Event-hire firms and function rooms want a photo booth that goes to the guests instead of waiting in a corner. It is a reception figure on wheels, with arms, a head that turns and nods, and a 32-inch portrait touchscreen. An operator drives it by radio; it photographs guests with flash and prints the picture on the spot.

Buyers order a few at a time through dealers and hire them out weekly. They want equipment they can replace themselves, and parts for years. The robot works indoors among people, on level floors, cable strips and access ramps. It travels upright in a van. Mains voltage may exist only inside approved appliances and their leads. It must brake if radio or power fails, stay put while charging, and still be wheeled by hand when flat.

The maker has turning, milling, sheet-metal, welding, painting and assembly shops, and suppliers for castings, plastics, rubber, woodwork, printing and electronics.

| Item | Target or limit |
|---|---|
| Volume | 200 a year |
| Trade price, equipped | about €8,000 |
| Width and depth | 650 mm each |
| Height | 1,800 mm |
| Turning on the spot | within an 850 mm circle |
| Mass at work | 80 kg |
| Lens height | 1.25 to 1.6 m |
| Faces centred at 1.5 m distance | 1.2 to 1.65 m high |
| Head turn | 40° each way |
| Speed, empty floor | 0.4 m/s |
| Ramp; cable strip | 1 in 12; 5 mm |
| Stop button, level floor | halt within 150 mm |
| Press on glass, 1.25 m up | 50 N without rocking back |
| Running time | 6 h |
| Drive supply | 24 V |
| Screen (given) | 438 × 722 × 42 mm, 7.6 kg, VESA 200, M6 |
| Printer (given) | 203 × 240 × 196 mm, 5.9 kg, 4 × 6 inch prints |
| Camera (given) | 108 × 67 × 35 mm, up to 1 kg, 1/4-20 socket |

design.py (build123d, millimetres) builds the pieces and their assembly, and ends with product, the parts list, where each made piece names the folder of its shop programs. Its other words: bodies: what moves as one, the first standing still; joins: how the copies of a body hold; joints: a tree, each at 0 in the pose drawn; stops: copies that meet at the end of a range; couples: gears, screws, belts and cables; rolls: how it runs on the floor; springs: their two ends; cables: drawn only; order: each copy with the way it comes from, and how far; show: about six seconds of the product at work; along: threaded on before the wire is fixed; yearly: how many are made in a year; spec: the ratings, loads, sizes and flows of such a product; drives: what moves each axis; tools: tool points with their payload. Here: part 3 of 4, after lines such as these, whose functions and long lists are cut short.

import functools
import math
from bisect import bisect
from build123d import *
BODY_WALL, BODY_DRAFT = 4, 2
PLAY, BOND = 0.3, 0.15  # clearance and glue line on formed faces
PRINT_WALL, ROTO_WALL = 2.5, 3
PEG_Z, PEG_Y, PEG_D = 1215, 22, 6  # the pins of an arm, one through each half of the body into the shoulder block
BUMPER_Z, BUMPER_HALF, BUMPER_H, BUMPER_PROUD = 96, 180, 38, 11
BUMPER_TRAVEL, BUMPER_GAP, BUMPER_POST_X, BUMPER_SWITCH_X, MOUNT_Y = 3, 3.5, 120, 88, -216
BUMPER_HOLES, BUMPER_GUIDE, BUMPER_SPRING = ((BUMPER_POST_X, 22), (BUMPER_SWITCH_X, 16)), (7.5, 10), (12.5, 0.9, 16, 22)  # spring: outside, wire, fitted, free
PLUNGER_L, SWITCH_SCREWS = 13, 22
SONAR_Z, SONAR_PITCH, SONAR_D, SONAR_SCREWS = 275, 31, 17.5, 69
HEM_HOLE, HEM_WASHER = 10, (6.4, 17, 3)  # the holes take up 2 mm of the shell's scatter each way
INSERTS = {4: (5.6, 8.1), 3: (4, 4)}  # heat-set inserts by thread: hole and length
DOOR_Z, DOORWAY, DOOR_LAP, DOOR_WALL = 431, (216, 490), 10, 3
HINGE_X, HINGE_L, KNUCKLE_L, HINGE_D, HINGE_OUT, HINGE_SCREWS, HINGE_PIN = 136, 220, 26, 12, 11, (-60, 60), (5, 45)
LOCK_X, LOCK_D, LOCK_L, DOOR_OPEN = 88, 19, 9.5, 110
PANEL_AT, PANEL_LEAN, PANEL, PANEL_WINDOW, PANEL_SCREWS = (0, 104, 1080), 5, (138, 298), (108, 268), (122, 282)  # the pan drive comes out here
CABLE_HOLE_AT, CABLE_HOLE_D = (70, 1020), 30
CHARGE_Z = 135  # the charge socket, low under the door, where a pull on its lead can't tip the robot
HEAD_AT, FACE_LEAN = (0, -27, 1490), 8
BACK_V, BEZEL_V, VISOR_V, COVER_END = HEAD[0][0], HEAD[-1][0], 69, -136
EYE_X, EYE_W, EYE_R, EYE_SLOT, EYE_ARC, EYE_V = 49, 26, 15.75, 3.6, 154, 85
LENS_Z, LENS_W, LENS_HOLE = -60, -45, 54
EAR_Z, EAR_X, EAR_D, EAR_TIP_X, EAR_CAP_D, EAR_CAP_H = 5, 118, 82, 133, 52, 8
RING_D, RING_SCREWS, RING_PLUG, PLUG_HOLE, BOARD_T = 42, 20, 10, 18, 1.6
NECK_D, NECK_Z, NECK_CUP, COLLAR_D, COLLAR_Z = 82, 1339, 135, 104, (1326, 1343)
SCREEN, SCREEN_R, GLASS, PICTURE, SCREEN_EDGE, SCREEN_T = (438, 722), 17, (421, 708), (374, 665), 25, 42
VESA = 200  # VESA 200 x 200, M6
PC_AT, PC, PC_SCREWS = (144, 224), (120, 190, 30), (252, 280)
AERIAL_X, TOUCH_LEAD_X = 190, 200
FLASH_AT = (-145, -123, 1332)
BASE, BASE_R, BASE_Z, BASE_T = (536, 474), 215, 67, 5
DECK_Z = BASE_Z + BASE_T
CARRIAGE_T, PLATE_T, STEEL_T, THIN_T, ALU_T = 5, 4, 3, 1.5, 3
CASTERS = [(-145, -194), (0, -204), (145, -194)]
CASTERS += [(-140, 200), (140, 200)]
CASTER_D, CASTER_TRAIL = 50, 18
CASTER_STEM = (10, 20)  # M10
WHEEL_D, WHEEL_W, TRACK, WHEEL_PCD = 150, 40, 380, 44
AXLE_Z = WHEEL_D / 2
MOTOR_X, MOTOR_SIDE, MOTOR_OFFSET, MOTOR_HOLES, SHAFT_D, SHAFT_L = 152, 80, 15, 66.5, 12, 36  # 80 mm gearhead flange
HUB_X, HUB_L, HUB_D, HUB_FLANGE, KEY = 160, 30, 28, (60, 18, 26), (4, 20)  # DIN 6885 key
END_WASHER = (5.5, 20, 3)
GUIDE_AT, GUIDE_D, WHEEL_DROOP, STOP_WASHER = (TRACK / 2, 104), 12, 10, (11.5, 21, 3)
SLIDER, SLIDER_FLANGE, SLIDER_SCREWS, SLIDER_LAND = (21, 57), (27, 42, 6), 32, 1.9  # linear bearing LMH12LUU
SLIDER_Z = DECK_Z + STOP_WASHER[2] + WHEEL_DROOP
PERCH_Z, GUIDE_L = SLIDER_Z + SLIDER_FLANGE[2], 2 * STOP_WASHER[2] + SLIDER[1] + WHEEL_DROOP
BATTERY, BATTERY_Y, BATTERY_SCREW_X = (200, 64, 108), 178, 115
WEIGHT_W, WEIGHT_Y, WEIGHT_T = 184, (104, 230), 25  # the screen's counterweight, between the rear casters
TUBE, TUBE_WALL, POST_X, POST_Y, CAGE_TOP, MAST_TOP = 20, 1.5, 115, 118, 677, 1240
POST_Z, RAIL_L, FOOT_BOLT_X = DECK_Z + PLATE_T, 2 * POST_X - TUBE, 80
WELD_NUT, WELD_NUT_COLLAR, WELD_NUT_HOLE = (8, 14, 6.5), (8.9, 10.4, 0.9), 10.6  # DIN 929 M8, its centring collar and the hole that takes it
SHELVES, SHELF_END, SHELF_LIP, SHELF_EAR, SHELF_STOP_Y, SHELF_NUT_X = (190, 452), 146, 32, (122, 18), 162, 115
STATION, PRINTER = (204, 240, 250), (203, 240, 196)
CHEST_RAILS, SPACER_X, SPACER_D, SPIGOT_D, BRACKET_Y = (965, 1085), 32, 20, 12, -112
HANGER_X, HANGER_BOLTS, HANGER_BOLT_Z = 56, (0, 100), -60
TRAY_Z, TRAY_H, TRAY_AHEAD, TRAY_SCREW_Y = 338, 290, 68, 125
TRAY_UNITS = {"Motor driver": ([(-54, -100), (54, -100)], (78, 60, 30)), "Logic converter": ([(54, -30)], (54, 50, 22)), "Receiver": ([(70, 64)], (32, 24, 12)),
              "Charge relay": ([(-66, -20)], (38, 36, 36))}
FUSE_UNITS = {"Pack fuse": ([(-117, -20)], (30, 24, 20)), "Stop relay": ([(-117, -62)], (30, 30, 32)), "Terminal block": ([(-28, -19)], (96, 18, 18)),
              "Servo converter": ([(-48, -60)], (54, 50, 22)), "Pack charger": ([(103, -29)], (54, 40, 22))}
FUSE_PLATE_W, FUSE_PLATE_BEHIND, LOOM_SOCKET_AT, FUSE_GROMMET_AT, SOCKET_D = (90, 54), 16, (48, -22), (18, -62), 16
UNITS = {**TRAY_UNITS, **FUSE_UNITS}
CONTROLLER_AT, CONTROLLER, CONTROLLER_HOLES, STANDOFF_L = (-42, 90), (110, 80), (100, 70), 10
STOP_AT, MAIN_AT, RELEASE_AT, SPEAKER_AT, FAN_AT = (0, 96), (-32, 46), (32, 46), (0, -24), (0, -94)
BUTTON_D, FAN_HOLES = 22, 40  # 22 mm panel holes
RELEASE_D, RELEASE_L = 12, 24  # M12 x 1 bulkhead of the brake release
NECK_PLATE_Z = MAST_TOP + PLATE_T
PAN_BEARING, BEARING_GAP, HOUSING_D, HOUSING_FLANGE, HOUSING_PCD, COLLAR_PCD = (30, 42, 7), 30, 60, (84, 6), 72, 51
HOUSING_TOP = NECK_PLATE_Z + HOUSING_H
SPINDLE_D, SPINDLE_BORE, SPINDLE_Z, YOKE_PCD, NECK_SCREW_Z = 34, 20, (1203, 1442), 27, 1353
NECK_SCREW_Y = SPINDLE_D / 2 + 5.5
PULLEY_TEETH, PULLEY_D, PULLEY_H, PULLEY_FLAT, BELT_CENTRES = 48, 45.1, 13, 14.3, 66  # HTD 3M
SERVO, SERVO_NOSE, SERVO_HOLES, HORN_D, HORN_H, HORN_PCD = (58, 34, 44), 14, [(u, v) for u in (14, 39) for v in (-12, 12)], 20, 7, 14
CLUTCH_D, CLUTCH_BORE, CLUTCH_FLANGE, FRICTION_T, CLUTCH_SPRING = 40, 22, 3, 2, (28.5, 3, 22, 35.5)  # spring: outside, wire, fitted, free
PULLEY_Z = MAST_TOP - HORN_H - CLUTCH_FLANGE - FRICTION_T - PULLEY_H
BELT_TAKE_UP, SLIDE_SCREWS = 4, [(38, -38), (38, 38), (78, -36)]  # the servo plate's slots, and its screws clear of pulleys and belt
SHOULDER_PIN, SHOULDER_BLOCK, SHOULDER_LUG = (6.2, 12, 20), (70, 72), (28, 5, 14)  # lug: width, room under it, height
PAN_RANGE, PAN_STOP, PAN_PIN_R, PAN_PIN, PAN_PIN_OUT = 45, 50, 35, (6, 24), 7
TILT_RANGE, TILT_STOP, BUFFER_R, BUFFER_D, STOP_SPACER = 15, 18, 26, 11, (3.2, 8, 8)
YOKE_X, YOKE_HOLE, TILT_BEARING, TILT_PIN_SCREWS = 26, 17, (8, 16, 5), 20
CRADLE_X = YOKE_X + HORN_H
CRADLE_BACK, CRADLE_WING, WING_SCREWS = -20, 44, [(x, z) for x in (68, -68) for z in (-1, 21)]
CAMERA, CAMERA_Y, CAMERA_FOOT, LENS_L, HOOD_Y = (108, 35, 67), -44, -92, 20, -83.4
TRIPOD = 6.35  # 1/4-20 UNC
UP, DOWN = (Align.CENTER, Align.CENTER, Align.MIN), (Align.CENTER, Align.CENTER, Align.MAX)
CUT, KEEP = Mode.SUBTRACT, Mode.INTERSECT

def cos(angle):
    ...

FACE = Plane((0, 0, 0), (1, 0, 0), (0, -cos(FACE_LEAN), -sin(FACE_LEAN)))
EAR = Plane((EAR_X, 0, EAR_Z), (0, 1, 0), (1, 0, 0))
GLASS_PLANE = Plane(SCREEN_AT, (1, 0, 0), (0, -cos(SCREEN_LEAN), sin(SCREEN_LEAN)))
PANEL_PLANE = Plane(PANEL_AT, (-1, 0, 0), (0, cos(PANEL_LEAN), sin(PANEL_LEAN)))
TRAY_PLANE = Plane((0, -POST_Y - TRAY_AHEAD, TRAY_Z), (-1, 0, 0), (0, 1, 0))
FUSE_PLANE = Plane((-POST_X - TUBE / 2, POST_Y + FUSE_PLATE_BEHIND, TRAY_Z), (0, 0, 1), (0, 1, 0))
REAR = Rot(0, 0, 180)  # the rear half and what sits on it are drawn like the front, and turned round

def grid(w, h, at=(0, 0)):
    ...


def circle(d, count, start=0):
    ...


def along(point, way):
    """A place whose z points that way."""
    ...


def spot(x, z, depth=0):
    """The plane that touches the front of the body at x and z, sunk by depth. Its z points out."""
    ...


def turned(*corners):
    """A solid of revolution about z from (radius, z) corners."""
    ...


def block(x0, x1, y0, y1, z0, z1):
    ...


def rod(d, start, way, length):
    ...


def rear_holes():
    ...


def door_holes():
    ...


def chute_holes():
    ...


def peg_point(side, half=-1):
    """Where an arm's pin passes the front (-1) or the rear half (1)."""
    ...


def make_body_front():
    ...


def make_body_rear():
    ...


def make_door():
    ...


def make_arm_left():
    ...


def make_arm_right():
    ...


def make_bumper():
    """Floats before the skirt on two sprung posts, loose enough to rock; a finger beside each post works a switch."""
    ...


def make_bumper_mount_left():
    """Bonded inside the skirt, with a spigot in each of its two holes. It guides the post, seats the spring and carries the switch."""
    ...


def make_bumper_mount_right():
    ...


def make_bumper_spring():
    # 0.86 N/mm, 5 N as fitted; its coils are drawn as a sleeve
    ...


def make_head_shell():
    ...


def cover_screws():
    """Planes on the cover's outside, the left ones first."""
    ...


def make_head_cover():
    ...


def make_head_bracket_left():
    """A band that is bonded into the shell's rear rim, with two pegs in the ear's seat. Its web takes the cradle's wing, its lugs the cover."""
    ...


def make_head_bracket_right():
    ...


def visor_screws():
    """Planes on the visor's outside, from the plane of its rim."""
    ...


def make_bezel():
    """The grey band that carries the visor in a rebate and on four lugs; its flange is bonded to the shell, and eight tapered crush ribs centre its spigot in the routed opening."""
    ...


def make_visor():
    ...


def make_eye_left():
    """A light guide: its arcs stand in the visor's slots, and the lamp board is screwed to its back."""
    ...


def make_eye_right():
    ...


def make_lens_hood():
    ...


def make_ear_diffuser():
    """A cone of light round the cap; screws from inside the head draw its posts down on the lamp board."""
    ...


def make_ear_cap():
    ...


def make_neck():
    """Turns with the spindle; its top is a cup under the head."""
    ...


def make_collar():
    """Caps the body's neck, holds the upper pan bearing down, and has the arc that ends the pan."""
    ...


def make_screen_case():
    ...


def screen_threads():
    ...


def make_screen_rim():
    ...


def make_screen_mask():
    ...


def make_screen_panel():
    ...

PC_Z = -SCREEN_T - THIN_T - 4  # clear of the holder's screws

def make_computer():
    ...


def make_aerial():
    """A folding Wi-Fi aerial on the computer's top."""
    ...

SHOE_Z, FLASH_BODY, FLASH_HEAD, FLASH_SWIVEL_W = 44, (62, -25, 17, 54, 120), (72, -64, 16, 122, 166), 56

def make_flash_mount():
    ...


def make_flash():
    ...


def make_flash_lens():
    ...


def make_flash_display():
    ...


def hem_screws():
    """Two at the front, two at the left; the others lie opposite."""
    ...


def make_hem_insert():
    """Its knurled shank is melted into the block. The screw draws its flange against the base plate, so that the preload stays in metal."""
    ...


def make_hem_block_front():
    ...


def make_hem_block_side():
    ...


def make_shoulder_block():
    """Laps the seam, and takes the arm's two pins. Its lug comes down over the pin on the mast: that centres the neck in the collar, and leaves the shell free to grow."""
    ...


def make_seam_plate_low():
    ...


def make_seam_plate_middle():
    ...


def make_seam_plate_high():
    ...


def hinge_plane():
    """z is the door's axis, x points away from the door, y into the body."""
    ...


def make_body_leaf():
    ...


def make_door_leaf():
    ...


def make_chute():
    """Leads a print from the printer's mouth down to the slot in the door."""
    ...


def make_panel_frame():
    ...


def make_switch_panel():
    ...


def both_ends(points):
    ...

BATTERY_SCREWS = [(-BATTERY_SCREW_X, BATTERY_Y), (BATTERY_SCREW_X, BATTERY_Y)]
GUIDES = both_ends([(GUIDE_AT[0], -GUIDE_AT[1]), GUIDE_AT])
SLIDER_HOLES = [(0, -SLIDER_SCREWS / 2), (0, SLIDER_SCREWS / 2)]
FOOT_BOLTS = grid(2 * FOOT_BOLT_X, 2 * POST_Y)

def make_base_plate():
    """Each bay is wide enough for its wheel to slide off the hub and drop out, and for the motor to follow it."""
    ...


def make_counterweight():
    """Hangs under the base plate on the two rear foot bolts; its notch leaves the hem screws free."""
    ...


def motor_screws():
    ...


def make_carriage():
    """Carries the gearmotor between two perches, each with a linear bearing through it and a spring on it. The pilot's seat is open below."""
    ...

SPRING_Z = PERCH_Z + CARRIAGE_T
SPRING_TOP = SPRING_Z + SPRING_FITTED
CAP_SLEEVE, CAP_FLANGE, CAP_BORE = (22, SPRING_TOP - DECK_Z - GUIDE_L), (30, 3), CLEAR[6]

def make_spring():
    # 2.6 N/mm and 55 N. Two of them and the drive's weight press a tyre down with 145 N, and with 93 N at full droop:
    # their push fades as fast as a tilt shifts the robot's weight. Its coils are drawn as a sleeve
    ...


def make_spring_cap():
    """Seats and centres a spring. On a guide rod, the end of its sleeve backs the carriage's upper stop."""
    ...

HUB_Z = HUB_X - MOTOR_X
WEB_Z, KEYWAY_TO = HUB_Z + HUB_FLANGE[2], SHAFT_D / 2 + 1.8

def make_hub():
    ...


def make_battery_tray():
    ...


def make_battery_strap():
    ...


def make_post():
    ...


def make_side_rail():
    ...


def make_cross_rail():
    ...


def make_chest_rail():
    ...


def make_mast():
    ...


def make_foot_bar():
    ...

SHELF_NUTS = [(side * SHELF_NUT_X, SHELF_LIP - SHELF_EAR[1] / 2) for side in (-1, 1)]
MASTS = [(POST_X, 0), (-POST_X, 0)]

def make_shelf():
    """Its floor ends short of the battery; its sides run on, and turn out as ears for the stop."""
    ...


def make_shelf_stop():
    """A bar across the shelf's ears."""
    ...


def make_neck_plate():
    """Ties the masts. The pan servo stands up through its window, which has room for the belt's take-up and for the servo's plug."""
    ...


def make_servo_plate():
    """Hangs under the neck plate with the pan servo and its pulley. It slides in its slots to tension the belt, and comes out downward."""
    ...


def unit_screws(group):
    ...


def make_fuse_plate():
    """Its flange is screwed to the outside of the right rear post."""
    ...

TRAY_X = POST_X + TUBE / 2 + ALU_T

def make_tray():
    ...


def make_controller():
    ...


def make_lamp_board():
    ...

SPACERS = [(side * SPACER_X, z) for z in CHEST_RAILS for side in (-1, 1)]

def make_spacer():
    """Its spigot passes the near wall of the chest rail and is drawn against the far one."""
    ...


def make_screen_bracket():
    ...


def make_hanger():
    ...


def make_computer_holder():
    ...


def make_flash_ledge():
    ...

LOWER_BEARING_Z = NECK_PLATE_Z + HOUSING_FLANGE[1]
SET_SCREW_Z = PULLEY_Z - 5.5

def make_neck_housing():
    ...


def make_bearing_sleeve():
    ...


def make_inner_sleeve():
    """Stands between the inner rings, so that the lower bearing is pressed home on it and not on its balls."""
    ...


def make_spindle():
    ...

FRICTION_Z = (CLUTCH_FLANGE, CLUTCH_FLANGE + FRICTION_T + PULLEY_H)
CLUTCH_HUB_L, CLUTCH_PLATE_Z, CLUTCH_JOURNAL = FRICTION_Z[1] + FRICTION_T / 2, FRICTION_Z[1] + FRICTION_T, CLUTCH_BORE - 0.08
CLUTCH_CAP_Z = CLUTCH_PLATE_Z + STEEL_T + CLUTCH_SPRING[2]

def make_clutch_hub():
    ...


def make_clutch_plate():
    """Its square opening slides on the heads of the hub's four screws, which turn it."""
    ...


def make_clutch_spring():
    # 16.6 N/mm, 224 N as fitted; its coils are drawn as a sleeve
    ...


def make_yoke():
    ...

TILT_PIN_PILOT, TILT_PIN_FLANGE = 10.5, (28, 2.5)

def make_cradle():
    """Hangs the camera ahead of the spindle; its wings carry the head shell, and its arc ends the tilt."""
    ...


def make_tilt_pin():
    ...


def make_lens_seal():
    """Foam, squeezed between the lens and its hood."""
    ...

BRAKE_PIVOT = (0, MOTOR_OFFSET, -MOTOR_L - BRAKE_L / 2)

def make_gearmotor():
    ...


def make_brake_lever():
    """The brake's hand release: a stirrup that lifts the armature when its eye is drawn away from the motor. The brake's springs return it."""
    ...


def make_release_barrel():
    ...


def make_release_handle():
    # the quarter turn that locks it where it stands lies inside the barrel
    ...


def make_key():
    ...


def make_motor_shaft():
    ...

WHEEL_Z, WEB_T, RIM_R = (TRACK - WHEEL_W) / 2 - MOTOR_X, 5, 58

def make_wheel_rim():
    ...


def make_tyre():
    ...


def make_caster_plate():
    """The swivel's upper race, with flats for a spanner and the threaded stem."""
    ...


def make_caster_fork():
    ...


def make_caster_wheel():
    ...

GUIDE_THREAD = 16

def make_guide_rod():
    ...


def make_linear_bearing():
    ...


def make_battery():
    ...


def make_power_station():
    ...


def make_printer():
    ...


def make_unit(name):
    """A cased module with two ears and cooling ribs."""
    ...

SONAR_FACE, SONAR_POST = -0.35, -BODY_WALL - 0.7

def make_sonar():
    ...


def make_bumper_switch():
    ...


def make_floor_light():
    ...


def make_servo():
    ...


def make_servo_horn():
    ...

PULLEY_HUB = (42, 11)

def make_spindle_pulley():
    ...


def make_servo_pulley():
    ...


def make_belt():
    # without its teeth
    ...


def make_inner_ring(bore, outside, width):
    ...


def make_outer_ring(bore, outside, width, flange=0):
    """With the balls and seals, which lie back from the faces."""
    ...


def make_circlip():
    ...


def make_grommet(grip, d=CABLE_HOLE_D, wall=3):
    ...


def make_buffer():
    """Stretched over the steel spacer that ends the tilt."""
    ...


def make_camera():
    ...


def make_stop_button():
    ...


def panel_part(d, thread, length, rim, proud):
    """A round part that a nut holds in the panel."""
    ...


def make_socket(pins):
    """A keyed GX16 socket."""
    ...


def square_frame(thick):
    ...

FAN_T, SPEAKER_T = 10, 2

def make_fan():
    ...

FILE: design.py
def make_speaker():
    with BuildPart() as p:
        add(square_frame(SPEAKER_T))
        add(turned((0, -24), (15, -24), (15, -13), (23, -SPEAKER_T), (0, -SPEAKER_T)))
        add(turned((0, -8), (7, -9), (21, 0), (0, 0)), mode=CUT)
    return p.part


def make_lock_barrel():
    return turned((6.05, 2.5), (10, 2.5), (11.5, 1), (11.5, 0), (LOCK_D / 2, 0), (LOCK_D / 2, -LOCK_L), (5.05, -LOCK_L), (5.05, 0), (6.05, 0))


def make_lock_plug():
    with BuildPart() as p:
        add(turned((0, 2.5), (6, 2.5), (6, 0), (5, 0), (5, -LOCK_L - 0.1), (0, -LOCK_L - 0.1)))
        add(block(-3.5, 3.5, -3.5, 3.5, -LOCK_L - 2.1, -LOCK_L))
        add([block(-1, 1, -4, 4, -2, 3), rod(4, (0, 0, -LOCK_L - 2.1), (0, 0, 1), 7)], mode=CUT)
    return p.part


def make_lock_cam():
    with BuildPart() as p:
        with BuildSketch(Plane.XY.offset(-LOCK_L - 0.1)):
            with Locations((-13, 0)):
                SlotOverall(42, 16)
            Rectangle(7.05, 7.05, mode=CUT)
        extrude(amount=-2)
    return p.part


# ================================================================ standard parts
HEADS = {"ISO4762": {3: (5.5, 3), 4: (7, 4), 5: (8.5, 5), 6: (10, 6)}, "ISO7380": {3: (5.7, 1.65), 4: (7.6, 2.2), 5: (9.5, 2.75), 6: (10.5, 3.3), 8: (14, 4.4), TRIPOD: (11, 3.3)},
         "TAPPING": {2.2: (4.2, 1.83), 2.9: (5.5, 2.41), 4.2: (8, 3.49)}}


def ring(bore, outside, height, z=0):
    return turned((bore / 2, z), (outside / 2, z), (outside / 2, z + height), (bore / 2, z + height))


def hexagon(flats, z, height):
    return Solid.extrude(Face(Wire.make_polygon([(x, y, z) for x, y in circle(flats / cos(30), 6)])), (0, 0, height))


def make_screw(kind, d, length):
    (head, h), r = HEADS[kind][d], d / 2
    tip = [(0, -length), (0.1 * d, -length), (r, 0.8 * d - length)] if kind == "TAPPING" else [(0, -length), (0.78 * r, -length), (r, 0.11 * d - length)]
    crown = {"ISO4762": [(0.5, 0.9), (0.45, 1)], "ISO7380": [(0.5, 0.15), (0.45, 0.4), (0.34, 0.75), (0.2, 1)], "TAPPING": [(0.5, 0.58), (0.33, 1)]}[kind]
    with BuildPart() as p:
        add(turned(*tip, (r, 0), (head / 2, 0), *[(head * u, h * v) for u, v in crown], (0, h)))
        if kind == "TAPPING":
            add([block(-a * d, a * d, -b * d, b * d, h / 2, h) for a, b in ((0.45, 0.1), (0.1, 0.45))], mode=CUT)
        else:
            add(hexagon(d * (0.8 if kind == "ISO4762" else 0.6), 0.45 * h, h), mode=CUT)
    return p.part


def make_nut(d, flats, height, collar=0):
    with BuildPart() as p:
        add(hexagon(flats, 0, height))
        if collar:
            Cylinder(0.44 * flats, height + collar, align=UP)
        Cylinder(d / 2, height + collar, align=UP, mode=CUT)
    return p.part


def make_weld_nut():
    with BuildPart() as p:
        add([make_nut(*WELD_NUT), ring(*WELD_NUT_COLLAR, -WELD_NUT_COLLAR[2])])
    return p.part


def make_clinch_nut(d, shank, body, height):
    return turned((d / 2, -0.9), (shank / 2, -0.9), (shank / 2, 0), (body / 2, 0), (body / 2, height), (d / 2, height))


def make_dowel(d, length):
    return turned((0, 0), (0.4 * d, 0), (d / 2, 0.4), (d / 2, length - 0.4), (0.4 * d, length), (0, length))


def make_set_screw():
    with BuildPart() as p:
        add(turned((0, -6), (1.55, -6), (2, -5.5), (2, 0), (0, 0)))
        add(hexagon(2, -2, 2), mode=CUT)
    return p.part


def make_insert(d):
    # drawn as melted in, at the size of its hole and without the knurl
    hole, length = INSERTS[d]
    return ring(d, hole, length, -length)


# ================================================================ places
HEAD_PLACE, GLASS_PLACE, PANEL_PLACE = Pos(*HEAD_AT), GLASS_PLANE.location, PANEL_PLANE.location
TRAY_PLACE, FUSE_PLACE = TRAY_PLANE.location, FUSE_PLANE.location
FACE_PLACE = HEAD_PLACE * FACE.location
VISOR_PLACE = FACE_PLACE * Pos(0, 0, VISOR_V)
FLIP = Rot(180, 0, 0)
EARS = [HEAD_PLACE * EAR.location, HEAD_PLACE * REAR * EAR.location]
LAMPS = [FACE_PLACE * Pos(side * EYE_X, EYE_W, EYE_V - BOARD_T) for side in (1, -1)] + EARS
DRIVES = [turn * Plane((MOTOR_X, 0, AXLE_Z), (0, 1, 0), (1, 0, 0)).location for turn in (Pos(), REAR)]
BRAKE_LEVERS, RELEASE_PLACE = [drive * Pos(*BRAKE_PIVOT) for drive in DRIVES], PANEL_PLACE * Pos(*RELEASE_AT, ALU_T)
BUMPER_POSTS, BUMPER_SWITCHES = ([Plane((side * x, MOUNT_Y, BUMPER_Z), (1, 0, 0), (0, -1, 0)).location for side in (1, -1)] for x in (BUMPER_POST_X, BUMPER_SWITCH_X))
CASTER_PLACES = [Pos(x, y, 0) * REAR for x, y in CASTERS]
CASTER_AXLES = [place * Pos(0, -CASTER_TRAIL, CASTER_D / 2) * Rot(0, 90, 0) for place in CASTER_PLACES]
SERVOS = [Plane((BELT_CENTRES, 0, MAST_TOP), (0, 1, 0), (0, 0, -1)).location, HEAD_PLACE * Plane((YOKE_X, 0, 0), (0, 1, 0), (1, 0, 0)).location]
CLUTCH_PLACE, CHARGE_PLACE = SERVOS[0] * Pos(0, 0, HORN_H), REAR * spot(0, CHARGE_Z).location
PAN_BEARINGS = [Pos(0, 0, LOWER_BEARING_Z), Pos(0, 0, HOUSING_TOP - PAN_BEARING[2])]
TILT_BEARING_PLACE = HEAD_PLACE * along((-YOKE_X - ALU_T - 1, 0, 0), (1, 0, 0))
TILT_PIN_PLACE = HEAD_PLACE * Plane((-CRADLE_X - ALU_T, 0, 0), (0, 1, 0), (1, 0, 0)).location
HINGE_PLACE, LOCK_PLACE, SONAR_PLACE = REAR * hinge_plane().location, REAR * door_holes()[0][0].location, spot(0, SONAR_Z).location
AERIAL_PLACE = GLASS_PLACE * Pos(AERIAL_X, PC_AT[1] + PC[1] / 2, PC_Z - PC[2] / 2)
GROMMET_PLACE, FUSE_GROMMET_PLACE, LOOM_SOCKET_PLACE = spot(*CABLE_HOLE_AT).location, FUSE_PLACE * Pos(*FUSE_GROMMET_AT, ALU_T), FUSE_PLACE * Pos(*LOOM_SOCKET_AT, ALU_T)
TILT_STOP_PLACE = HEAD_PLACE * along((-YOKE_X - ALU_T, BUFFER_R, 0), (-1, 0, 0))
INSIDE_PANEL = PANEL_PLACE * FLIP
HEM_SCREWS = both_ends(sum(hem_screws(), []))
APPLIANCE_Y = SHELF_STOP_Y - STATION[1] / 2
YOKE_TOP = SPINDLE_Z[1] + ALU_T


def on_panel(at, z=ALU_T):
    return PANEL_PLACE * Pos(*at, z)


def behind_panel(at, depth=0):
    return PANEL_PLACE * Pos(*at, -depth) * FLIP


def unit_place(name, k=0):
    return (TRAY_PLACE if name in TRAY_UNITS else FUSE_PLACE) * Pos(*UNITS[name][0][k], ALU_T)


def units(name):
    return copies(make_unit(name), [unit_place(name, k) for k in range(len(UNITS[name][0]))])


def copies(piece, places):
    return [place * piece for place in places]


# Screws: standard, thread, length, and where the underside of each head lies.
# Those in metal threads go in with medium threadlocker, the set screw too. The hem screws are tightened to 5 N m.
SCREWS = {
    "Guide screw": ("ISO4762", 6, 16, [Pos(x, y, BASE_Z) * FLIP for x, y in GUIDES]),
    "Bearing screw": ("ISO4762", 4, 6, [Pos(x + u, y + v, PERCH_Z - SLIDER_LAND) * FLIP for x, y in GUIDES for u, v in SLIDER_HOLES]),
    "Motor screw": ("ISO7380", 5, 12, [drive * Pos(x, y, CARRIAGE_T) for drive in DRIVES for x, y in motor_screws()]),
    "Wheel screw": ("ISO4762", 5, 12, [drive * Pos(x, y, WEB_Z + WEB_T) for drive in DRIVES for x, y in circle(WHEEL_PCD, 4, 45)]),
    "Hub screw": ("ISO4762", 5, 16, [drive * Pos(0, 0, HUB_Z + HUB_L + END_WASHER[2]) for drive in DRIVES]),
    "Cap screw": ("ISO7380", 6, 25, [Pos(x, y, SPRING_TOP + CAP_FLANGE[1]) for x, y in GUIDES]),
    "Foot bolt": ("ISO7380", 8, 16, [Pos(x, y, BASE_Z) * FLIP for x, y in FOOT_BOLTS if y < 0]),
    "Weight bolt": ("ISO7380", 8, 45, [Pos(x, y, BASE_Z - WEIGHT_T) * FLIP for x, y in FOOT_BOLTS if y > 0]),
    "Battery screw": ("ISO4762", 5, 8, [Pos(x, y, DECK_Z + 2 * THIN_T) for x, y in BATTERY_SCREWS]),
    "Shelf screw": ("ISO4762", 4, 8, [along((x, SHELF_STOP_Y + STEEL_T, floor + z), (0, 1, 0)) for floor in SHELVES for x, z in SHELF_NUTS]),
    "Tray screw": ("TAPPING", 4.2, 13, [*(TRAY_PLACE * along((x, y, TRAY_AHEAD), (x, 0, 0)) for x, y in grid(2 * TRAY_X, 2 * TRAY_SCREW_Y)),
                                        *(FUSE_PLACE * along((side * TRAY_SCREW_Y, -ALU_T, -FUSE_PLATE_BEHIND), (0, -1, 0)) for side in (-1, 1))]),
    "Unit screw": ("ISO7380", 3, 6, [place * Pos(x, y, ALU_T + 2) for place, group in ((TRAY_PLACE, TRAY_UNITS), (FUSE_PLACE, FUSE_UNITS)) for x, y in unit_screws(group)]),
    "Controller screw": ("ISO7380", 3, 6, [TRAY_PLACE * Pos(x, y, STANDOFF_L + BOARD_T) for x, y in grid(*CONTROLLER_HOLES, CONTROLLER_AT)]),
    "Housing screw": ("ISO4762", 4, 10, [Pos(x, y, LOWER_BEARING_Z) for x, y in circle(HOUSING_PCD, 4, 45)]),
    "Servo screw": ("ISO7380", 3, 8, [servo * Pos(u, v, ALU_T) for servo in SERVOS for u, v in SERVO_HOLES]),
    "Slide screw": ("ISO4762", 4, 8, [Pos(x, y, MAST_TOP - ALU_T) * FLIP for x, y in SLIDE_SCREWS]),
    "Shoulder screw": ("ISO7380", 6, 25, [Pos(x, y, NECK_PLATE_Z + SHOULDER_PIN[2]) for x, y in MASTS]),
    "Pulley screw": ("ISO4762", 3, 25, [CLUTCH_PLACE * Pos(x, y, CLUTCH_HUB_L) for x, y in circle(HORN_PCD, 4, 45)]),
    "Clutch screw": ("ISO4762", 6, 40, [CLUTCH_PLACE * Pos(0, 0, CLUTCH_CAP_Z + CAP_FLANGE[1])]),
    "Hem screw": ("ISO7380", 6, 20, [Pos(x, y, BASE_Z - HEM_WASHER[2]) * FLIP for x, y in HEM_SCREWS]),
    "Bumper screw": ("TAPPING", 2.9, 9.5, [post * Pos(0, 0, -1) * FLIP for post in BUMPER_POSTS]),
    "Switch screw": ("TAPPING", 2.2, 9.5, [switch * Pos(x, y, -2) * FLIP for switch in BUMPER_SWITCHES for x, y in circle(SWITCH_SCREWS, 2)]),
    "Sonar screw": ("ISO7380", 3, 10, [SONAR_PLACE * Pos(side * SONAR_SCREWS / 2, 0, SONAR_FACE) for side in (-1, 1)]),
    "Hinge screw": ("TAPPING", 2.9, 9.5, [REAR * at.offset(-wall - 0.1).location * FLIP for holes, wall in ((rear_holes()[:2], BODY_WALL), (door_holes()[1:], DOOR_WALL)) for at, _ in holes]),
    "Chute screw": ("TAPPING", 2.9, 9.5, [REAR * at.location for at, _ in chute_holes()]),
    "Cam screw": ("ISO7380", 4, 6, [LOCK_PLACE * Pos(0, 0, -LOCK_L - 2.1) * FLIP]),
    "Panel screw": ("ISO7380", 4, 10, [on_panel(at) for at in grid(*PANEL_SCREWS)]),
    "Fan screw": ("ISO7380", 3, 16, [on_panel(at) for at in grid(FAN_HOLES, FAN_HOLES, FAN_AT)]),
    "Speaker screw": ("ISO7380", 3, 8, [on_panel(at) for at in grid(FAN_HOLES, FAN_HOLES, SPEAKER_AT)]),
    "Spacer screw": ("ISO4762", 6, 16, [along((x, TUBE / 2, z), (0, 1, 0)) for x, z in SPACERS]),
    "Bracket screw": ("ISO4762", 6, 16, [along((x, BRACKET_Y - STEEL_T, z), (0, -1, 0)) for x, z in SPACERS]),
    "Hanger bolt": ("ISO4762", 6, 12, [GLASS_PLACE * along((side * (HANGER_X + STEEL_T), y, HANGER_BOLT_Z), (side, 0, 0)) for side in (1, -1) for y in HANGER_BOLTS]),
    "VESA screw": ("ISO7380", 6, 12, [GLASS_PLACE * Pos(x, y, -SCREEN_T - STEEL_T) * FLIP for x, y in grid(VESA, VESA)]),
    "Holder screw": ("ISO7380", 4, 10, [GLASS_PLACE * Pos(x, y, -SCREEN_T - (THIN_T if x > 0 else ALU_T)) * FLIP for d, x, y in screen_threads() if d == 4]),
    "Computer screw": ("ISO7380", 3, 6, [GLASS_PLACE * along((PC_AT[0] + side * (PC[0] / 2 + THIN_T), y, PC_Z - 12), (side, 0, 0)) for side in (1, -1) for y in PC_SCREWS]),
    "Collar screw": ("ISO4762", 3, 12, [Pos(x, y, HOUSING_TOP + 6) for x, y in circle(COLLAR_PCD, 3, 30)]),
    "Neck screw": ("ISO4762", 5, 12, [along((0, NECK_SCREW_Y, NECK_SCREW_Z), (0, 1, 0))]),
    "Yoke screw": ("ISO4762", 3, 10, [Pos(x, y, YOKE_TOP) for x, y in circle(YOKE_PCD, 4, 45)]),
    "Horn screw": ("ISO7380", 3, 8, [SERVOS[1] * Pos(x, y, HORN_H + ALU_T) for x, y in circle(HORN_PCD, 4, 45)]),
    "Pin screw": ("ISO7380", 3, 6, [TILT_PIN_PLACE * Pos(0, side * TILT_PIN_SCREWS / 2, -TILT_PIN_FLANGE[1]) * FLIP for side in (-1, 1)]),
    "Stop screw": ("ISO4762", 3, 12, [TILT_STOP_PLACE * Pos(0, 0, STOP_SPACER[2])]),
    "Tripod screw": ("ISO7380", TRIPOD, 8, [HEAD_PLACE * Pos(0, CAMERA_Y, CAMERA_FOOT - ALU_T) * FLIP]),
    "Mount screw": ("ISO7380", TRIPOD, 8, [Pos(*FLASH_AT) * Pos(0, 0, -ALU_T) * FLIP]),
    "Wing screw": ("ISO4762", 4, 10, [HEAD_PLACE * along((x, CRADLE_WING + ALU_T, z), (0, 1, 0)) for x, z in WING_SCREWS]),
    "Cover screw": ("ISO7380", 3, 8, [FACE_PLACE * at.offset(0.12).location for at in cover_screws()]),
    "Visor screw": ("TAPPING", 2.2, 6.5, [VISOR_PLACE * at.offset(0.12).location for at in visor_screws()]),
    "Lamp screw": ("TAPPING", 2.2, 6.5, [lamp * Pos(x, y, 0) * FLIP for lamp in LAMPS[:2] for x, y in circle(RING_SCREWS, 2)]),
    "Ear screw": ("TAPPING", 2.2, 9.5, [ear * Pos(x, y, -ROTO_WALL - BOND) * FLIP for ear in EARS for x, y in circle(RING_SCREWS, 2)]),
}


def screws(name):
    *size, places = SCREWS[name]
    return copies(make_screw(*size), places)


if __name__ == "__main__":
    nut_3 = make_nut(3, 5.5, 2.4)
    assembly = Compound(children=[
        Pos(0, 0, BASE_Z) * make_base_plate(),  # Base plate-1
        *copies(make_caster_plate(), CASTER_PLACES),  # Caster plate
        *copies(make_caster_fork(), CASTER_PLACES),  # Caster fork
        *copies(make_caster_wheel(), CASTER_AXLES),  # Caster wheel
        *copies(make_nut(CASTER_STEM[0], 16, 8.4, 3), [Pos(x, y, DECK_Z) for x, y in CASTERS]),  # Caster nut
        Pos(0, 0, DECK_Z - 9) * make_floor_light(),  # Floor light-1
        *copies(make_guide_rod(), [Pos(x, y, DECK_Z) for x, y in GUIDES]),  # Guide rod
        *copies(ring(*STOP_WASHER), [Pos(x, y, DECK_Z) for x, y in GUIDES]),  # Droop washer
        *copies(ring(*STOP_WASHER), [Pos(x, y, SLIDER_Z + SLIDER[1]) for x, y in GUIDES]),  # Bump washer
        *copies(make_carriage(), [Pos(), REAR]),  # Carriage
        *copies(make_linear_bearing(), [Pos(x, y, SLIDER_Z) for x, y in GUIDES]),  # Linear bearing
        *copies(make_gearmotor(), DRIVES),  # Gearmotor
        *copies(make_motor_shaft(), DRIVES),  # Motor shaft
        *copies(make_brake_lever(), BRAKE_LEVERS),  # Brake lever
        *copies(make_key(), DRIVES),  # Key
        *copies(make_hub(), [drive * Pos(0, 0, HUB_Z) for drive in DRIVES]),  # Hub
        *copies(ring(*END_WASHER), [drive * Pos(0, 0, HUB_Z + HUB_L) for drive in DRIVES]),  # Hub washer
        *copies(make_wheel_rim(), DRIVES),  # Wheel rim
        *copies(make_tyre(), DRIVES),  # Tyre
        *copies(make_spring(), [Pos(x, y, SPRING_Z) for x, y in GUIDES]),  # Spring
        *copies(make_spring_cap(), [*(Pos(x, y, SPRING_TOP) * FLIP for x, y in GUIDES), CLUTCH_PLACE * Pos(0, 0, CLUTCH_CAP_Z) * FLIP]),  # Spring cap
        Pos(0, 0, BASE_Z - WEIGHT_T) * make_counterweight(),  # Counterweight-1
        Pos(0, BATTERY_Y, DECK_Z) * make_battery_tray(),  # Battery tray-1
        Pos(0, BATTERY_Y, DECK_Z + THIN_T) * make_battery(),  # Battery-1
        Pos(0, BATTERY_Y, DECK_Z + THIN_T) * make_battery_strap(),  # Battery strap-1
        *copies(make_foot_bar(), [Pos(0, side * POST_Y, DECK_Z) for side in (-1, 1)]),  # Foot bar
        *copies(make_post(), [Pos(x, y, POST_Z) * Rot(0, 0, math.copysign(90, x)) for x, y in grid(2 * POST_X, 2 * POST_Y)]),  # Post
        *copies(make_side_rail(), [Pos(side * POST_X, TUBE / 2 - POST_Y, CAGE_TOP - TUBE / 2) * Rot(-90, 0, 0) * Rot(0, 0, 180) for side in (-1, 1)]),  # Side rail
        *copies(make_cross_rail(), [Pos(-RAIL_L / 2, side * POST_Y, CAGE_TOP - TUBE / 2) * Rot(0, 90, 0) for side in (-1, 1)]),  # Cross rail
        *copies(make_mast(), [Pos(side * POST_X, 0, CAGE_TOP) for side in (-1, 1)]),  # Mast
        *copies(make_chest_rail(), [Pos(-RAIL_L / 2, 0, z) * Rot(0, 90, 0) for z in CHEST_RAILS]),  # Chest rail
        Pos(0, 0, MAST_TOP) * make_neck_plate(),  # Neck plate-1
        *copies(make_shelf(), [Pos(0, 0, z) for z in SHELVES]),  # Shelf
        *copies(make_weld_nut(), [Pos(x, y, POST_Z) for x, y in FOOT_BOLTS]),  # Foot nut
        *copies(make_clinch_nut(4, 5.4, 7.9, 2), [along((x, SHELF_STOP_Y - THIN_T, floor + z), (0, -1, 0)) for floor in SHELVES for x, z in SHELF_NUTS]),  # Shelf nut
        *copies(make_shelf_stop(), [Pos(0, SHELF_STOP_Y, floor + SHELF_NUTS[0][1]) * Rot(-90, 0, 0) for floor in SHELVES]),  # Shelf stop
        Pos(0, APPLIANCE_Y, SHELVES[0] + THIN_T) * make_power_station(),  # Power station-1
        Pos(0, APPLIANCE_Y, SHELVES[1] + THIN_T) * make_printer(),  # Printer-1
        TRAY_PLACE * make_tray(),  # Tray-1
        *copies(ring(3, 4.2, STANDOFF_L), [TRAY_PLACE * Pos(x, y, 0) for x, y in grid(*CONTROLLER_HOLES, CONTROLLER_AT)]),  # Standoff
        TRAY_PLACE * Pos(*CONTROLLER_AT, STANDOFF_L) * make_controller(),  # Controller-1
        *units("Motor driver"),  # Motor driver
        *units("Logic converter"),  # Logic converter
        *units("Receiver"),  # Receiver
        *units("Charge relay"),  # Charge relay
        FUSE_PLACE * make_fuse_plate(),  # Fuse plate-1
        *units("Pack fuse"),  # Pack fuse
        *units("Stop relay"),  # Stop relay
        *units("Terminal block"),  # Terminal block
        *units("Servo converter"),  # Servo converter
        *units("Pack charger"),  # Pack charger
        FUSE_GROMMET_PLACE * make_grommet(ALU_T),  # Plate grommet-1
        LOOM_SOCKET_PLACE * make_socket(6),  # Loom socket-1
        *copies(ring(*SHOULDER_PIN), [Pos(x, y, NECK_PLATE_Z) for x, y in MASTS]),  # Shoulder pin
        Pos(0, 0, NECK_PLATE_Z) * make_neck_housing(),  # Neck housing-1
        *copies(make_outer_ring(*PAN_BEARING), PAN_BEARINGS),  # Pan bearing outer
        *copies(make_inner_ring(*PAN_BEARING), PAN_BEARINGS),  # Pan bearing inner
        Pos(0, 0, LOWER_BEARING_Z + PAN_BEARING[2]) * make_bearing_sleeve(),  # Bearing sleeve-1
        Pos(0, 0, LOWER_BEARING_Z + PAN_BEARING[2]) * make_inner_sleeve(),  # Inner sleeve-1
        make_spindle(),  # Spindle-1
        Pos(0, 0, LOWER_BEARING_Z - 1.5) * make_circlip(),  # Circlip-1
        Pos(0, 0, PULLEY_Z) * make_spindle_pulley(),  # Spindle pulley-1
        along((0, -PULLEY_FLAT - 6, SET_SCREW_Z), (0, -1, 0)) * make_set_screw(),  # Set screw-1
        Pos(0, 0, MAST_TOP - ALU_T) * make_servo_plate(),  # Servo plate-1
        *copies(make_servo(), SERVOS),  # Servo
        *copies(make_servo_horn(), SERVOS),  # Servo horn
        Pos(BELT_CENTRES, 0, PULLEY_Z) * make_servo_pulley(),  # Servo pulley-1
        CLUTCH_PLACE * make_clutch_hub(),  # Clutch hub-1
        *copies(ring(CLUTCH_BORE + 0.2, CLUTCH_D, FRICTION_T), [CLUTCH_PLACE * Pos(0, 0, z) for z in FRICTION_Z]),  # Friction washer
        CLUTCH_PLACE * Pos(0, 0, CLUTCH_PLATE_Z) * make_clutch_plate(),  # Clutch plate-1
        CLUTCH_PLACE * Pos(0, 0, CLUTCH_PLATE_Z + STEEL_T) * make_clutch_spring(),  # Clutch spring-1
        Pos(BELT_CENTRES / 2, 0, PULLEY_Z + 2) * make_belt(),  # Belt-1
        make_body_front(),  # Body front-1
        REAR * make_body_rear(),  # Body rear-1
        *copies(make_seam_plate_low(), [Pos(), REAR]),  # Seam plate low
        *copies(make_seam_plate_middle(), [Pos(), REAR]),  # Seam plate middle
        *copies(make_seam_plate_high(), [Pos(), REAR]),  # Seam plate high

        *copies(make_shoulder_block(), [Pos(), REAR]),  # Shoulder block
        *copies(make_hem_block_front(), [Pos(), REAR]),  # Hem block front
        *copies(make_hem_block_side(), [Pos(), REAR]),  # Hem block side
        *copies(make_hem_insert(), [Pos(x, y, DECK_Z) * FLIP for x, y in HEM_SCREWS]),  # Hem insert
        *copies(ring(*HEM_WASHER), [Pos(x, y, BASE_Z) * FLIP for x, y in HEM_SCREWS]),  # Hem washer
        make_arm_left(),  # Arm left-1
        make_arm_right(),  # Arm right-1
        *copies(make_dowel(PEG_D, 16), [along(peg_point(side, half) - (8 * side, 0, 0), (side, 0, 0)) for side in (1, -1) for half in (-1, 1)]),  # Arm pin
        make_bumper(),  # Bumper-1
        make_bumper_mount_left(),  # Bumper mount left-1
        make_bumper_mount_right(),  # Bumper mount right-1
        *copies(make_bumper_spring(), [post * Pos(0, 0, BUMPER_GUIDE[1]) for post in BUMPER_POSTS]),  # Bumper spring
        *copies(ring(3.2, 12, 1, -1), BUMPER_POSTS),  # Bumper washer
        *copies(make_bumper_switch(), BUMPER_SWITCHES),  # Bumper switch
        *copies(make_dowel(5, PLUNGER_L), BUMPER_SWITCHES),  # Switch plunger
        SONAR_PLACE * make_sonar(),  # Sonar-1
        GROMMET_PLACE * make_grommet(BODY_WALL + 0.6),  # Grommet-1
        REAR * make_body_leaf(),  # Body leaf-1
        REAR * make_door_leaf(),  # Door leaf-1
        *copies(make_dowel(*HINGE_PIN), [HINGE_PLACE * turn * Pos(0, 0, -HINGE_L / 2) for turn in (Pos(), FLIP)]),  # Hinge pin
        REAR * make_door(),  # Door-1
        REAR * make_chute(),  # Chute-1
        LOCK_PLACE * make_lock_barrel(),  # Lock barrel-1
        LOCK_PLACE * Pos(0, 0, -DOOR_WALL - 0.3) * FLIP * make_nut(LOCK_D, 22, 3.5),  # Lock nut-1
        LOCK_PLACE * make_lock_plug(),  # Lock plug-1
        LOCK_PLACE * make_lock_cam(),  # Lock cam-1
        PANEL_PLACE * make_panel_frame(),  # Panel frame-1
        *copies(make_insert(4), [on_panel(at, 0) for at in grid(*PANEL_SCREWS)]),  # Panel insert
        PANEL_PLACE * make_switch_panel(),  # Switch panel-1
        on_panel(STOP_AT) * make_stop_button(),  # Stop button-1
        on_panel(MAIN_AT) * panel_part(BUTTON_D, 18, 38, 26, 3),  # Main switch-1
        *copies(make_nut(BUTTON_D, 26, 4), [behind_panel(at) for at in (STOP_AT, MAIN_AT)]),  # Switch nut
        RELEASE_PLACE * make_release_barrel(),  # Release barrel-1
        RELEASE_PLACE * make_release_handle(),  # Release handle-1
        behind_panel(RELEASE_AT) * make_nut(RELEASE_D, 18, 6),  # Release nut-1
        CHARGE_PLACE * make_socket(3),  # Charge socket-1
        *copies(make_nut(SOCKET_D, 19, 3), [CHARGE_PLACE * Pos(0, 0, -BODY_WALL - 0.05) * FLIP, LOOM_SOCKET_PLACE * Pos(0, 0, -ALU_T) * FLIP]),  # Socket nut
        on_panel(FAN_AT, 0) * make_fan(),  # Fan-1
        on_panel(SPEAKER_AT, 0) * make_speaker(),  # Speaker-1
        *copies(nut_3, [behind_panel(at, t) for middle, t in ((FAN_AT, FAN_T), (SPEAKER_AT, SPEAKER_T)) for at in grid(FAN_HOLES, FAN_HOLES, middle)]),  # Panel nut
        *copies(make_spacer(), [along((x, TUBE / 2 - TUBE_WALL, z), (0, -1, 0)) for x, z in SPACERS]),  # Spacer
        make_screen_bracket(),  # Screen bracket-1
        *copies(make_clinch_nut(6, 8.7, 11, 4), [GLASS_PLACE * along((side * (HANGER_X - STEEL_T), y, HANGER_BOLT_Z), (-side, 0, 0)) for side in (1, -1) for y in HANGER_BOLTS]),  # Bracket nut
        *copies(make_hanger(), [GLASS_PLACE, GLASS_PLACE * REAR]),  # Hanger
        GLASS_PLACE * make_screen_case(),  # Screen case-1
        GLASS_PLACE * make_screen_rim(),  # Screen rim-1
        GLASS_PLACE * make_screen_mask(),  # Screen bezel-1
        GLASS_PLACE * make_screen_panel(),  # Screen panel-1
        GLASS_PLACE * make_computer_holder(),  # Computer holder-1
        GLASS_PLACE * make_computer(),  # Computer-1
        AERIAL_PLACE * make_aerial(),  # Aerial-1
        make_flash_ledge(),  # Flash ledge-1
        Pos(*FLASH_AT) * make_flash_mount(),  # Flash mount-1
        Pos(*FLASH_AT) * make_flash(),  # Flash-1
        Pos(*FLASH_AT) * Pos(0, 0, SHOE_Z + 3.5) * ring(12, 28, 6),  # Flash lock ring-1
        Pos(*FLASH_AT) * make_flash_lens(),  # Flash lens-1
        Pos(*FLASH_AT) * make_flash_display(),  # Flash display-1
        Pos(0, 0, HOUSING_TOP) * make_collar(),  # Collar-1
        Pos(0, 0, NECK_Z) * make_neck(),  # Neck-1
        Pos(PAN_PIN_R, 0, NECK_Z - PAN_PIN_OUT) * make_dowel(*PAN_PIN),  # Stop pin-1
        HEAD_PLACE * make_yoke(),  # Yoke-1
        Pos(0, 0, YOKE_TOP) * make_grommet(ALU_T, YOKE_HOLE, 1.2),  # Yoke grommet-1
        TILT_BEARING_PLACE * make_outer_ring(*TILT_BEARING, 1),  # Tilt bearing outer-1
        TILT_BEARING_PLACE * make_inner_ring(*TILT_BEARING),  # Tilt bearing inner-1
        TILT_STOP_PLACE * ring(*STOP_SPACER),  # Stop spacer-1
        TILT_STOP_PLACE * make_buffer(),  # Buffer-1
        HEAD_PLACE * make_cradle(),  # Cradle-1
        TILT_PIN_PLACE * make_tilt_pin(),  # Tilt pin-1
        HEAD_PLACE * make_camera(),  # Camera-1
        FACE_PLACE * make_head_shell(),  # Head shell-1
        FACE_PLACE * make_head_bracket_left(),  # Head bracket left-1
        FACE_PLACE * make_head_bracket_right(),  # Head bracket right-1
        *copies(make_insert(4), [HEAD_PLACE * along((x, CRADLE_WING, z), (0, 1, 0)) for x, z in WING_SCREWS]),  # Wing insert
        *copies(make_insert(3), [FACE_PLACE * at.offset(-ROTO_WALL - PLAY).location for at in cover_screws()]),  # Cover insert
        FACE_PLACE * make_head_cover(),  # Head cover-1
        FACE_PLACE * make_bezel(),  # Bezel-1
        VISOR_PLACE * make_visor(),  # Visor-1
        VISOR_PLACE * make_eye_left(),  # Eye left-1
        VISOR_PLACE * make_eye_right(),  # Eye right-1
        HEAD_PLACE * make_lens_hood(),  # Lens hood-1
        HEAD_PLACE * along((0, HOOD_Y, LENS_Z), (0, 1, 0)) * make_lens_seal(),  # Lens seal-1
        *copies(make_lamp_board(), LAMPS),  # Lamp board
        *copies(make_ear_diffuser(), EARS),  # Ear diffuser
        *copies(make_ear_cap(), [ear * Pos(0, 0, EAR_TIP_X - EAR_X) for ear in EARS]),  # Ear cap
        *screws("Guide screw"),  # Guide screw
        *screws("Bearing screw"),  # Bearing screw
        *screws("Motor screw"),  # Motor screw
        *screws("Wheel screw"),  # Wheel screw
        *screws("Hub screw"),  # Hub screw
        *screws("Cap screw"),  # Cap screw
        *screws("Foot bolt"),  # Foot bolt
        *screws("Weight bolt"),  # Weight bolt
        *screws("Battery screw"),  # Battery screw
        *screws("Shelf screw"),  # Shelf screw
        *screws("Tray screw"),  # Tray screw
        *screws("Unit screw"),  # Unit screw
        *screws("Controller screw"),  # Controller screw
        *screws("Housing screw"),  # Housing screw
        *screws("Servo screw"),  # Servo screw
        *screws("Slide screw"),  # Slide screw
        *screws("Shoulder screw"),  # Shoulder screw
        *screws("Pulley screw"),  # Pulley screw
        *screws("Clutch screw"),  # Clutch screw
        *screws("Hem screw"),  # Hem screw
        *screws("Bumper screw"),  # Bumper screw
        *screws("Switch screw"),  # Switch screw
        *screws("Sonar screw"),  # Sonar screw
        *screws("Hinge screw"),  # Hinge screw
        *screws("Chute screw"),  # Chute screw
        *screws("Cam screw"),  # Cam screw
        *screws("Panel screw"),  # Panel screw
        *screws("Fan screw"),  # Fan screw
        *screws("Speaker screw"),  # Speaker screw
        *screws("Spacer screw"),  # Spacer screw
        *screws("Bracket screw"),  # Bracket screw
        *screws("Hanger bolt"),  # Hanger bolt
        *screws("VESA screw"),  # VESA screw
        *screws("Holder screw"),  # Holder screw
        *screws("Computer screw"),  # Computer screw
        *screws("Collar screw"),  # Collar screw
        *screws("Neck screw"),  # Neck screw
        *screws("Yoke screw"),  # Yoke screw
        *screws("Horn screw"),  # Horn screw
        *screws("Pin screw"),  # Pin screw
        *screws("Stop screw"),  # Stop screw
        *screws("Tripod screw"),  # Tripod screw
        *screws("Mount screw"),  # Mount screw
        *screws("Wing screw"),  # Wing screw
        *screws("Cover screw"),  # Cover screw
        *screws("Visor screw"),  # Visor screw
        *screws("Lamp screw"),  # Lamp screw
        *screws("Ear screw"),  # Ear screw
    ])


# ================================================================ the product
def made(material, finish, *names):
    return {name: {"folder": name.lower().replace(" ", "_"), "material": material, "finish": finish} for name in names}


def bought(name, finish, grams, material="steel", *threads):
    return {"bought": name, "finish": finish, "grams": grams, "material": material, **({"threads": list(threads)} if threads else {})}


def thread(d, pitch, start, way, length, male=False):
    return {"male": male, "d": d, "pitch": pitch, "from": list(start), "to": list(Vector(start) + Vector(way) * length)}


def each(name, first, last=None):
    """Copies by number: the first so many, or from first to last."""
    return [f"{name}-{k}" for k in (range(first, last + 1) if last else range(1, first + 1))]


def every(name):
    return each(name, len(SCREWS[name][3]))


def point(place, x=0, y=0, z=0):
    return [round(v, 3) for v in (place * Pos(x, y, z)).position]


def way(place, x=0, y=0, z=1):
    return [round(b - a, 5) for a, b in zip(place.position, (place * Pos(x, y, z)).position)]


def put(names, source=None, travel=30):
    return {"put": [names] if isinstance(names, str) else names, **({"from": source, "travel": travel} if source else {})}


def driven(name, first=1, last=None, travel=None):
    """A step for each set of like screws that go in the same way."""
    _, _, length, places = SCREWS[name]
    sets = {}
    for k in range(first, (last or len(places)) + 1):
        sets.setdefault(tuple(way(places[k - 1])), []).append(f"{name}-{k}")
    return [put(names, list(source), travel or length + 2) for source, names in sets.items()]


def group(name, source, travel, *steps):
    return [{"group": name, "steps": list(steps)}, put("@" + name, source, travel)]


def hinge(name, on, moves, at, axis, **more):
    return {"name": name, "type": "hinge", "on": on, "moves": moves, "at": list(at), "axis": list(axis), **more}


def slide(name, at, axis, travel):
    return {"name": name, "type": "slide", "on": "base", "moves": name, "at": list(at), "axis": axis, "range": travel}


ABOVE, BELOW, AHEAD, BEHIND, LEFT, RIGHT = [0, 0, 1], [0, 0, -1], [0, -1, 0], [0, 1, 0], [1, 0, 0], [-1, 0, 0]
SIDES = (("left", 1, LEFT, RIGHT), ("right", 2, RIGHT, LEFT))
FORWARD, BACKWARD = way(FACE_PLACE), way(FACE_PLACE, z=-1)
GEARMOTOR = "brushless gear motor 24 V 60 W 3000 rpm 0.191 Nm with 24 V spring-applied brake 0.06 Nm and its hand release, 50:1, Hall encoder, 80 mm flange"
SERVO_NAME, PLUNGER_SWITCH = "bus servo 7.4 V 5 A, 250:1 metal gears, 5.9 Nm stall, settable torque limit, multi-turn magnetic encoder", "plunger switch 5 V 1 A, NC, 2 N, 1 mm pretravel, 5 mm travel"
CASTER, WHEEL, MONITOR = "swivel caster 50 mm polyurethane, 40 kg, M10 stem", "drive wheel 150 x 40, rubber tyre on aluminium rim", "32-inch touch monitor 12 V 45 W, VESA 200"
SPEEDLIGHT, LOCK, BEARING_6806, BEARING_F688 = "speedlight with its own cells", "cam lock 19 mm, quarter turn", "ball bearing 6806-2RS 30 x 42 x 7", "flanged ball bearing F688-2RS 8 x 16 x 5"
RELEASE = "Bowden control with twist-to-lock T-handle, M12 bulkhead, 1.3 m"

PIECES = {
    **made("ABS", "white paint", "Body front", "Body rear", "Door"),
    **made("PVC", "white paint", "Arm left", "Arm right", "Head shell"),
    **made("ABS", "black paint", "Head cover"),
    **made("ABS", "white plastic", "Hem block front", "Hem block side"),
    **made("PA12", "white paint", "Bumper", "Ear cap", "Neck", "Collar", "Body leaf", "Door leaf", "Panel frame"),
    **made("PA12", "white plastic", "Head bracket left", "Head bracket right", "Seam plate low", "Seam plate middle", "Seam plate high", "Shoulder block", "Chute",
           "Bumper mount left", "Bumper mount right"),
    **made("PA12", "#9a9a9e paint", "Bezel"),
    **made("PA12", "black paint", "Lens hood"),
    **made("acrylic", "#0c0a16 plastic", "Visor"),
    **made("PETG", "#c27cf5 plastic", "Eye left", "Eye right"),
    **made("PA12", "#a892ee plastic", "Ear diffuser"),
    **made("foam", "black foam", "Lens seal"),
    **made("mild steel S235", "black paint", "Base plate", "Counterweight", "Carriage", "Foot bar", "Post", "Side rail", "Cross rail", "Mast", "Chest rail", "Neck plate", "Screen bracket", "Hanger"),
    **made("steel DC01", "black paint", "Shelf", "Shelf stop", "Battery tray", "Battery strap"),
    **made("steel DC01", "dark grey paint", "Computer holder"),
    **made("aluminium 5052-H32", "aluminium", "Tray", "Fuse plate", "Servo plate", "Yoke", "Cradle"),
    **made("aluminium 5052-H32", "black paint", "Switch panel"),
    **made("aluminium 5052-H32", "white paint", "Flash ledge"),
    **made("aluminium 6061-T6", "aluminium", "Hub", "Spring cap", "Spacer", "Neck housing", "Bearing sleeve", "Inner sleeve", "Spindle"),
    **made("stainless steel 303", "stainless steel", "Tilt pin", "Clutch hub"),
    **made("stainless steel 304", "stainless steel", "Clutch plate"),
    **made("brass C360", "brass", "Hem insert"),
    **made("spring steel", "blackened steel", "Spring", "Bumper spring", "Clutch spring"),
    **made("FR4", "green plastic", "Controller", "Lamp board"),
    "Caster plate": bought(CASTER, "zinc steel", 50, "steel", thread(CASTER_STEM[0], 1.5, (0, 0, BASE_Z), ABOVE, CASTER_STEM[1], True)),
    "Caster fork": bought(CASTER, "zinc steel", 60), "Caster wheel": bought(CASTER, "black plastic", 40, "polyurethane"),
    "Gearmotor": bought(GEARMOTOR, "black paint", 2080, "aluminium", *(thread(5, 0.8, (x, y, 0), BELOW, 12) for x, y in motor_screws())),
    "Motor shaft": bought(GEARMOTOR, "steel", 60, "steel", thread(5, 0.8, (0, 0, SHAFT_L), BELOW, 14)),
    "Brake lever": bought(GEARMOTOR, "zinc steel", 25),
    "Release barrel": bought(RELEASE, "zinc steel", 20, "steel", thread(RELEASE_D, 1, (0, 0, 0), BELOW, 12, True)), "Release handle": bought(RELEASE, "yellow plastic", 17),
    "Foot nut": bought("weld nut DIN 929 M8", "black paint", 6, "steel", thread(8, 1.25, (0, 0, 0), ABOVE, 6.5)),
    **dict.fromkeys(("Grommet", "Plate grommet"), bought("open rubber grommet for a 30 mm hole", "black rubber", 4, "rubber EPDM")),
    "Yoke grommet": bought("thin-walled rubber grommet for a 17 mm hole", "black rubber", 0.4, "rubber EPDM"),
    "Key": bought("parallel key DIN 6885 A 4 x 4 x 20", "steel", 2.4), "Hub washer": bought("heavy washer 5.5 x 20 x 3", "zinc steel", 7),
    "Wheel rim": bought(WHEEL, "aluminium", 250, "aluminium"), "Tyre": bought(WHEEL, "black rubber", 310, "rubber"),
    "Guide rod": bought(f"hardened and ground linear shaft 12 h6 x {GUIDE_L}, tapped M6 at both ends", "chrome", 59, "steel",
                        thread(6, 1, (0, 0, 0), ABOVE, GUIDE_THREAD), thread(6, 1, (0, 0, GUIDE_L), BELOW, GUIDE_THREAD)),
    "Linear bearing": bought("flanged linear ball bearing LMH12LUU", "steel", 85),
    **dict.fromkeys(("Droop washer", "Bump washer"), bought("rubber washer 11.5 x 21 x 3", "black rubber", 0.9, "rubber NBR")),
    "Hem washer": bought("heavy washer DIN 7349 M6", "zinc steel", 4.6), "Bumper washer": bought("wide washer 3.2 x 12 x 1", "zinc steel", 0.8),
    "Shoulder pin": bought("steel spacer 6.2 x 12 x 20", "zinc steel", 13),
    "Bumper switch": bought(PLUNGER_SWITCH, "black plastic", 6, "PA6"), "Switch plunger": bought(PLUNGER_SWITCH, "white plastic", 0.4, "acetal (POM)"),
    **{name: bought(f"brass heat-set insert M{d} x {INSERTS[d][1]} for a hole of {INSERTS[d][0]}", "brass", grams, "brass", thread(d, pitch, (0, 0, 0), BELOW, INSERTS[d][1]))
       for name, d, pitch, grams in (("Panel insert", 4, 0.7, 0.8), ("Wing insert", 4, 0.7, 0.8), ("Cover insert", 3, 0.5, 0.18))},
    "Floor light": bought("RGB LED strip 5 V 5 W", "#a892ee plastic", 35, "silicone"),
    "Battery": bought("lithium-ion battery pack 24 V 15 Ah with protection board and thermistor", "blue plastic", 2800, "ABS"),
    "Power station": bought("portable power station 768 Wh 800 W with protected 230 V, 12 V, 19 V and USB outlets, 11 to 50 V charge input and remote on/off input", "dark grey plastic", 7800, "ABS"),
    "Printer": bought("dye-sublimation photo printer 4 x 6 inch", "black plastic", 5900, "ABS"),
    "Motor driver": bought("brushless motor driver 24 V 8 A, 15 A peak, with braking input and 24 V brake output", "black paint", 170, "aluminium"),
    "Servo converter": bought("DC-DC converter 24 V to 7.4 V 12 A", "aluminium", 120, "aluminium"),
    "Logic converter": bought("DC-DC converter 24 V to 5 V 5 A", "aluminium", 100, "aluminium"),
    "Terminal block": bought("terminal block 13-way 25 A, with a minus bar, comb links and a blade fuse in each outgoing way", "black plastic", 70, "PA6"),
    "Pack fuse": bought("three-way mini blade fuse holder, keyed for 58 V DC fuses, with 20 A, 7.5 A and 5 A fuses", "black plastic", 25, "PA6"),
    "Pack charger": bought("lithium-ion charger module 36 V to 29.4 V 2 A", "aluminium", 80, "aluminium"),
    "Receiver": bought("2.4 GHz joystick receiver 5 V", "black plastic", 15, "ABS"),
    "Stop relay": bought("relay 24 V coil, 30 A contact, with flyback diode", "black plastic", 40, "PA6"),
    "Charge relay": bought("relay 24 V coil, three NC contacts 16 A, with flyback diode", "black plastic", 75, "PA6"),
    "Sonar": bought("ultrasonic range sensor 5 V, 20 to 4000 mm", "black plastic", 25, "ABS", *(thread(3, 0.5, (side * SONAR_SCREWS / 2, 0, SONAR_POST), BELOW, 8) for side in (-1, 1))),
    "Pan bearing outer": bought(BEARING_6806, "steel", 16), "Pan bearing inner": bought(BEARING_6806, "steel", 10),
    "Tilt bearing outer": bought(BEARING_F688, "steel", 3), "Tilt bearing inner": bought(BEARING_F688, "steel", 1.4),
    "Circlip": {**bought("circlip DIN 471 30 x 1.5", "blackened steel", 3.3, "spring steel"), "flexible": True},
    "Spindle pulley": bought("timing pulley HTD 3M 48 teeth, bore 30", "aluminium", 50, "aluminium", thread(4, 0.7, (0, -PULLEY_HUB[0] / 2, SET_SCREW_Z - PULLEY_Z), BEHIND, 6)),
    "Servo pulley": bought("timing pulley HTD 3M 48 teeth, plain bore 22", "aluminium", 42, "aluminium"),
    "Friction washer": bought("clutch friction washer 22.2 x 40 x 2", "brown plastic", 3, "phenolic laminate"),
    "Belt": bought("timing belt HTD 276-3M-9", "black rubber", 7, "rubber"),
    "Servo": bought(SERVO_NAME, "black paint", 155, "aluminium", *(thread(3, 0.5, (u, v, 0), BELOW, 7) for u, v in SERVO_HOLES)),
    "Servo horn": bought(SERVO_NAME, "aluminium", 8, "aluminium", *(thread(3, 0.5, (x, y, HORN_H), BELOW, 6.7) for x, y in circle(HORN_PCD, 4, 45))),
    "Buffer": bought("rubber sleeve 8 x 11 x 7", "black rubber", 0.4, "rubber NBR"), "Stop spacer": bought("steel spacer 3.2 x 8 x 8", "zinc steel", 2.6),
    "Camera": bought("mirrorless camera with pancake lens and 7.4 V dummy battery", "#1c1c24 plastic", 450, "PC", thread(TRIPOD, 1.27, (0, CAMERA_Y, CAMERA_FOOT), ABOVE, 7)),
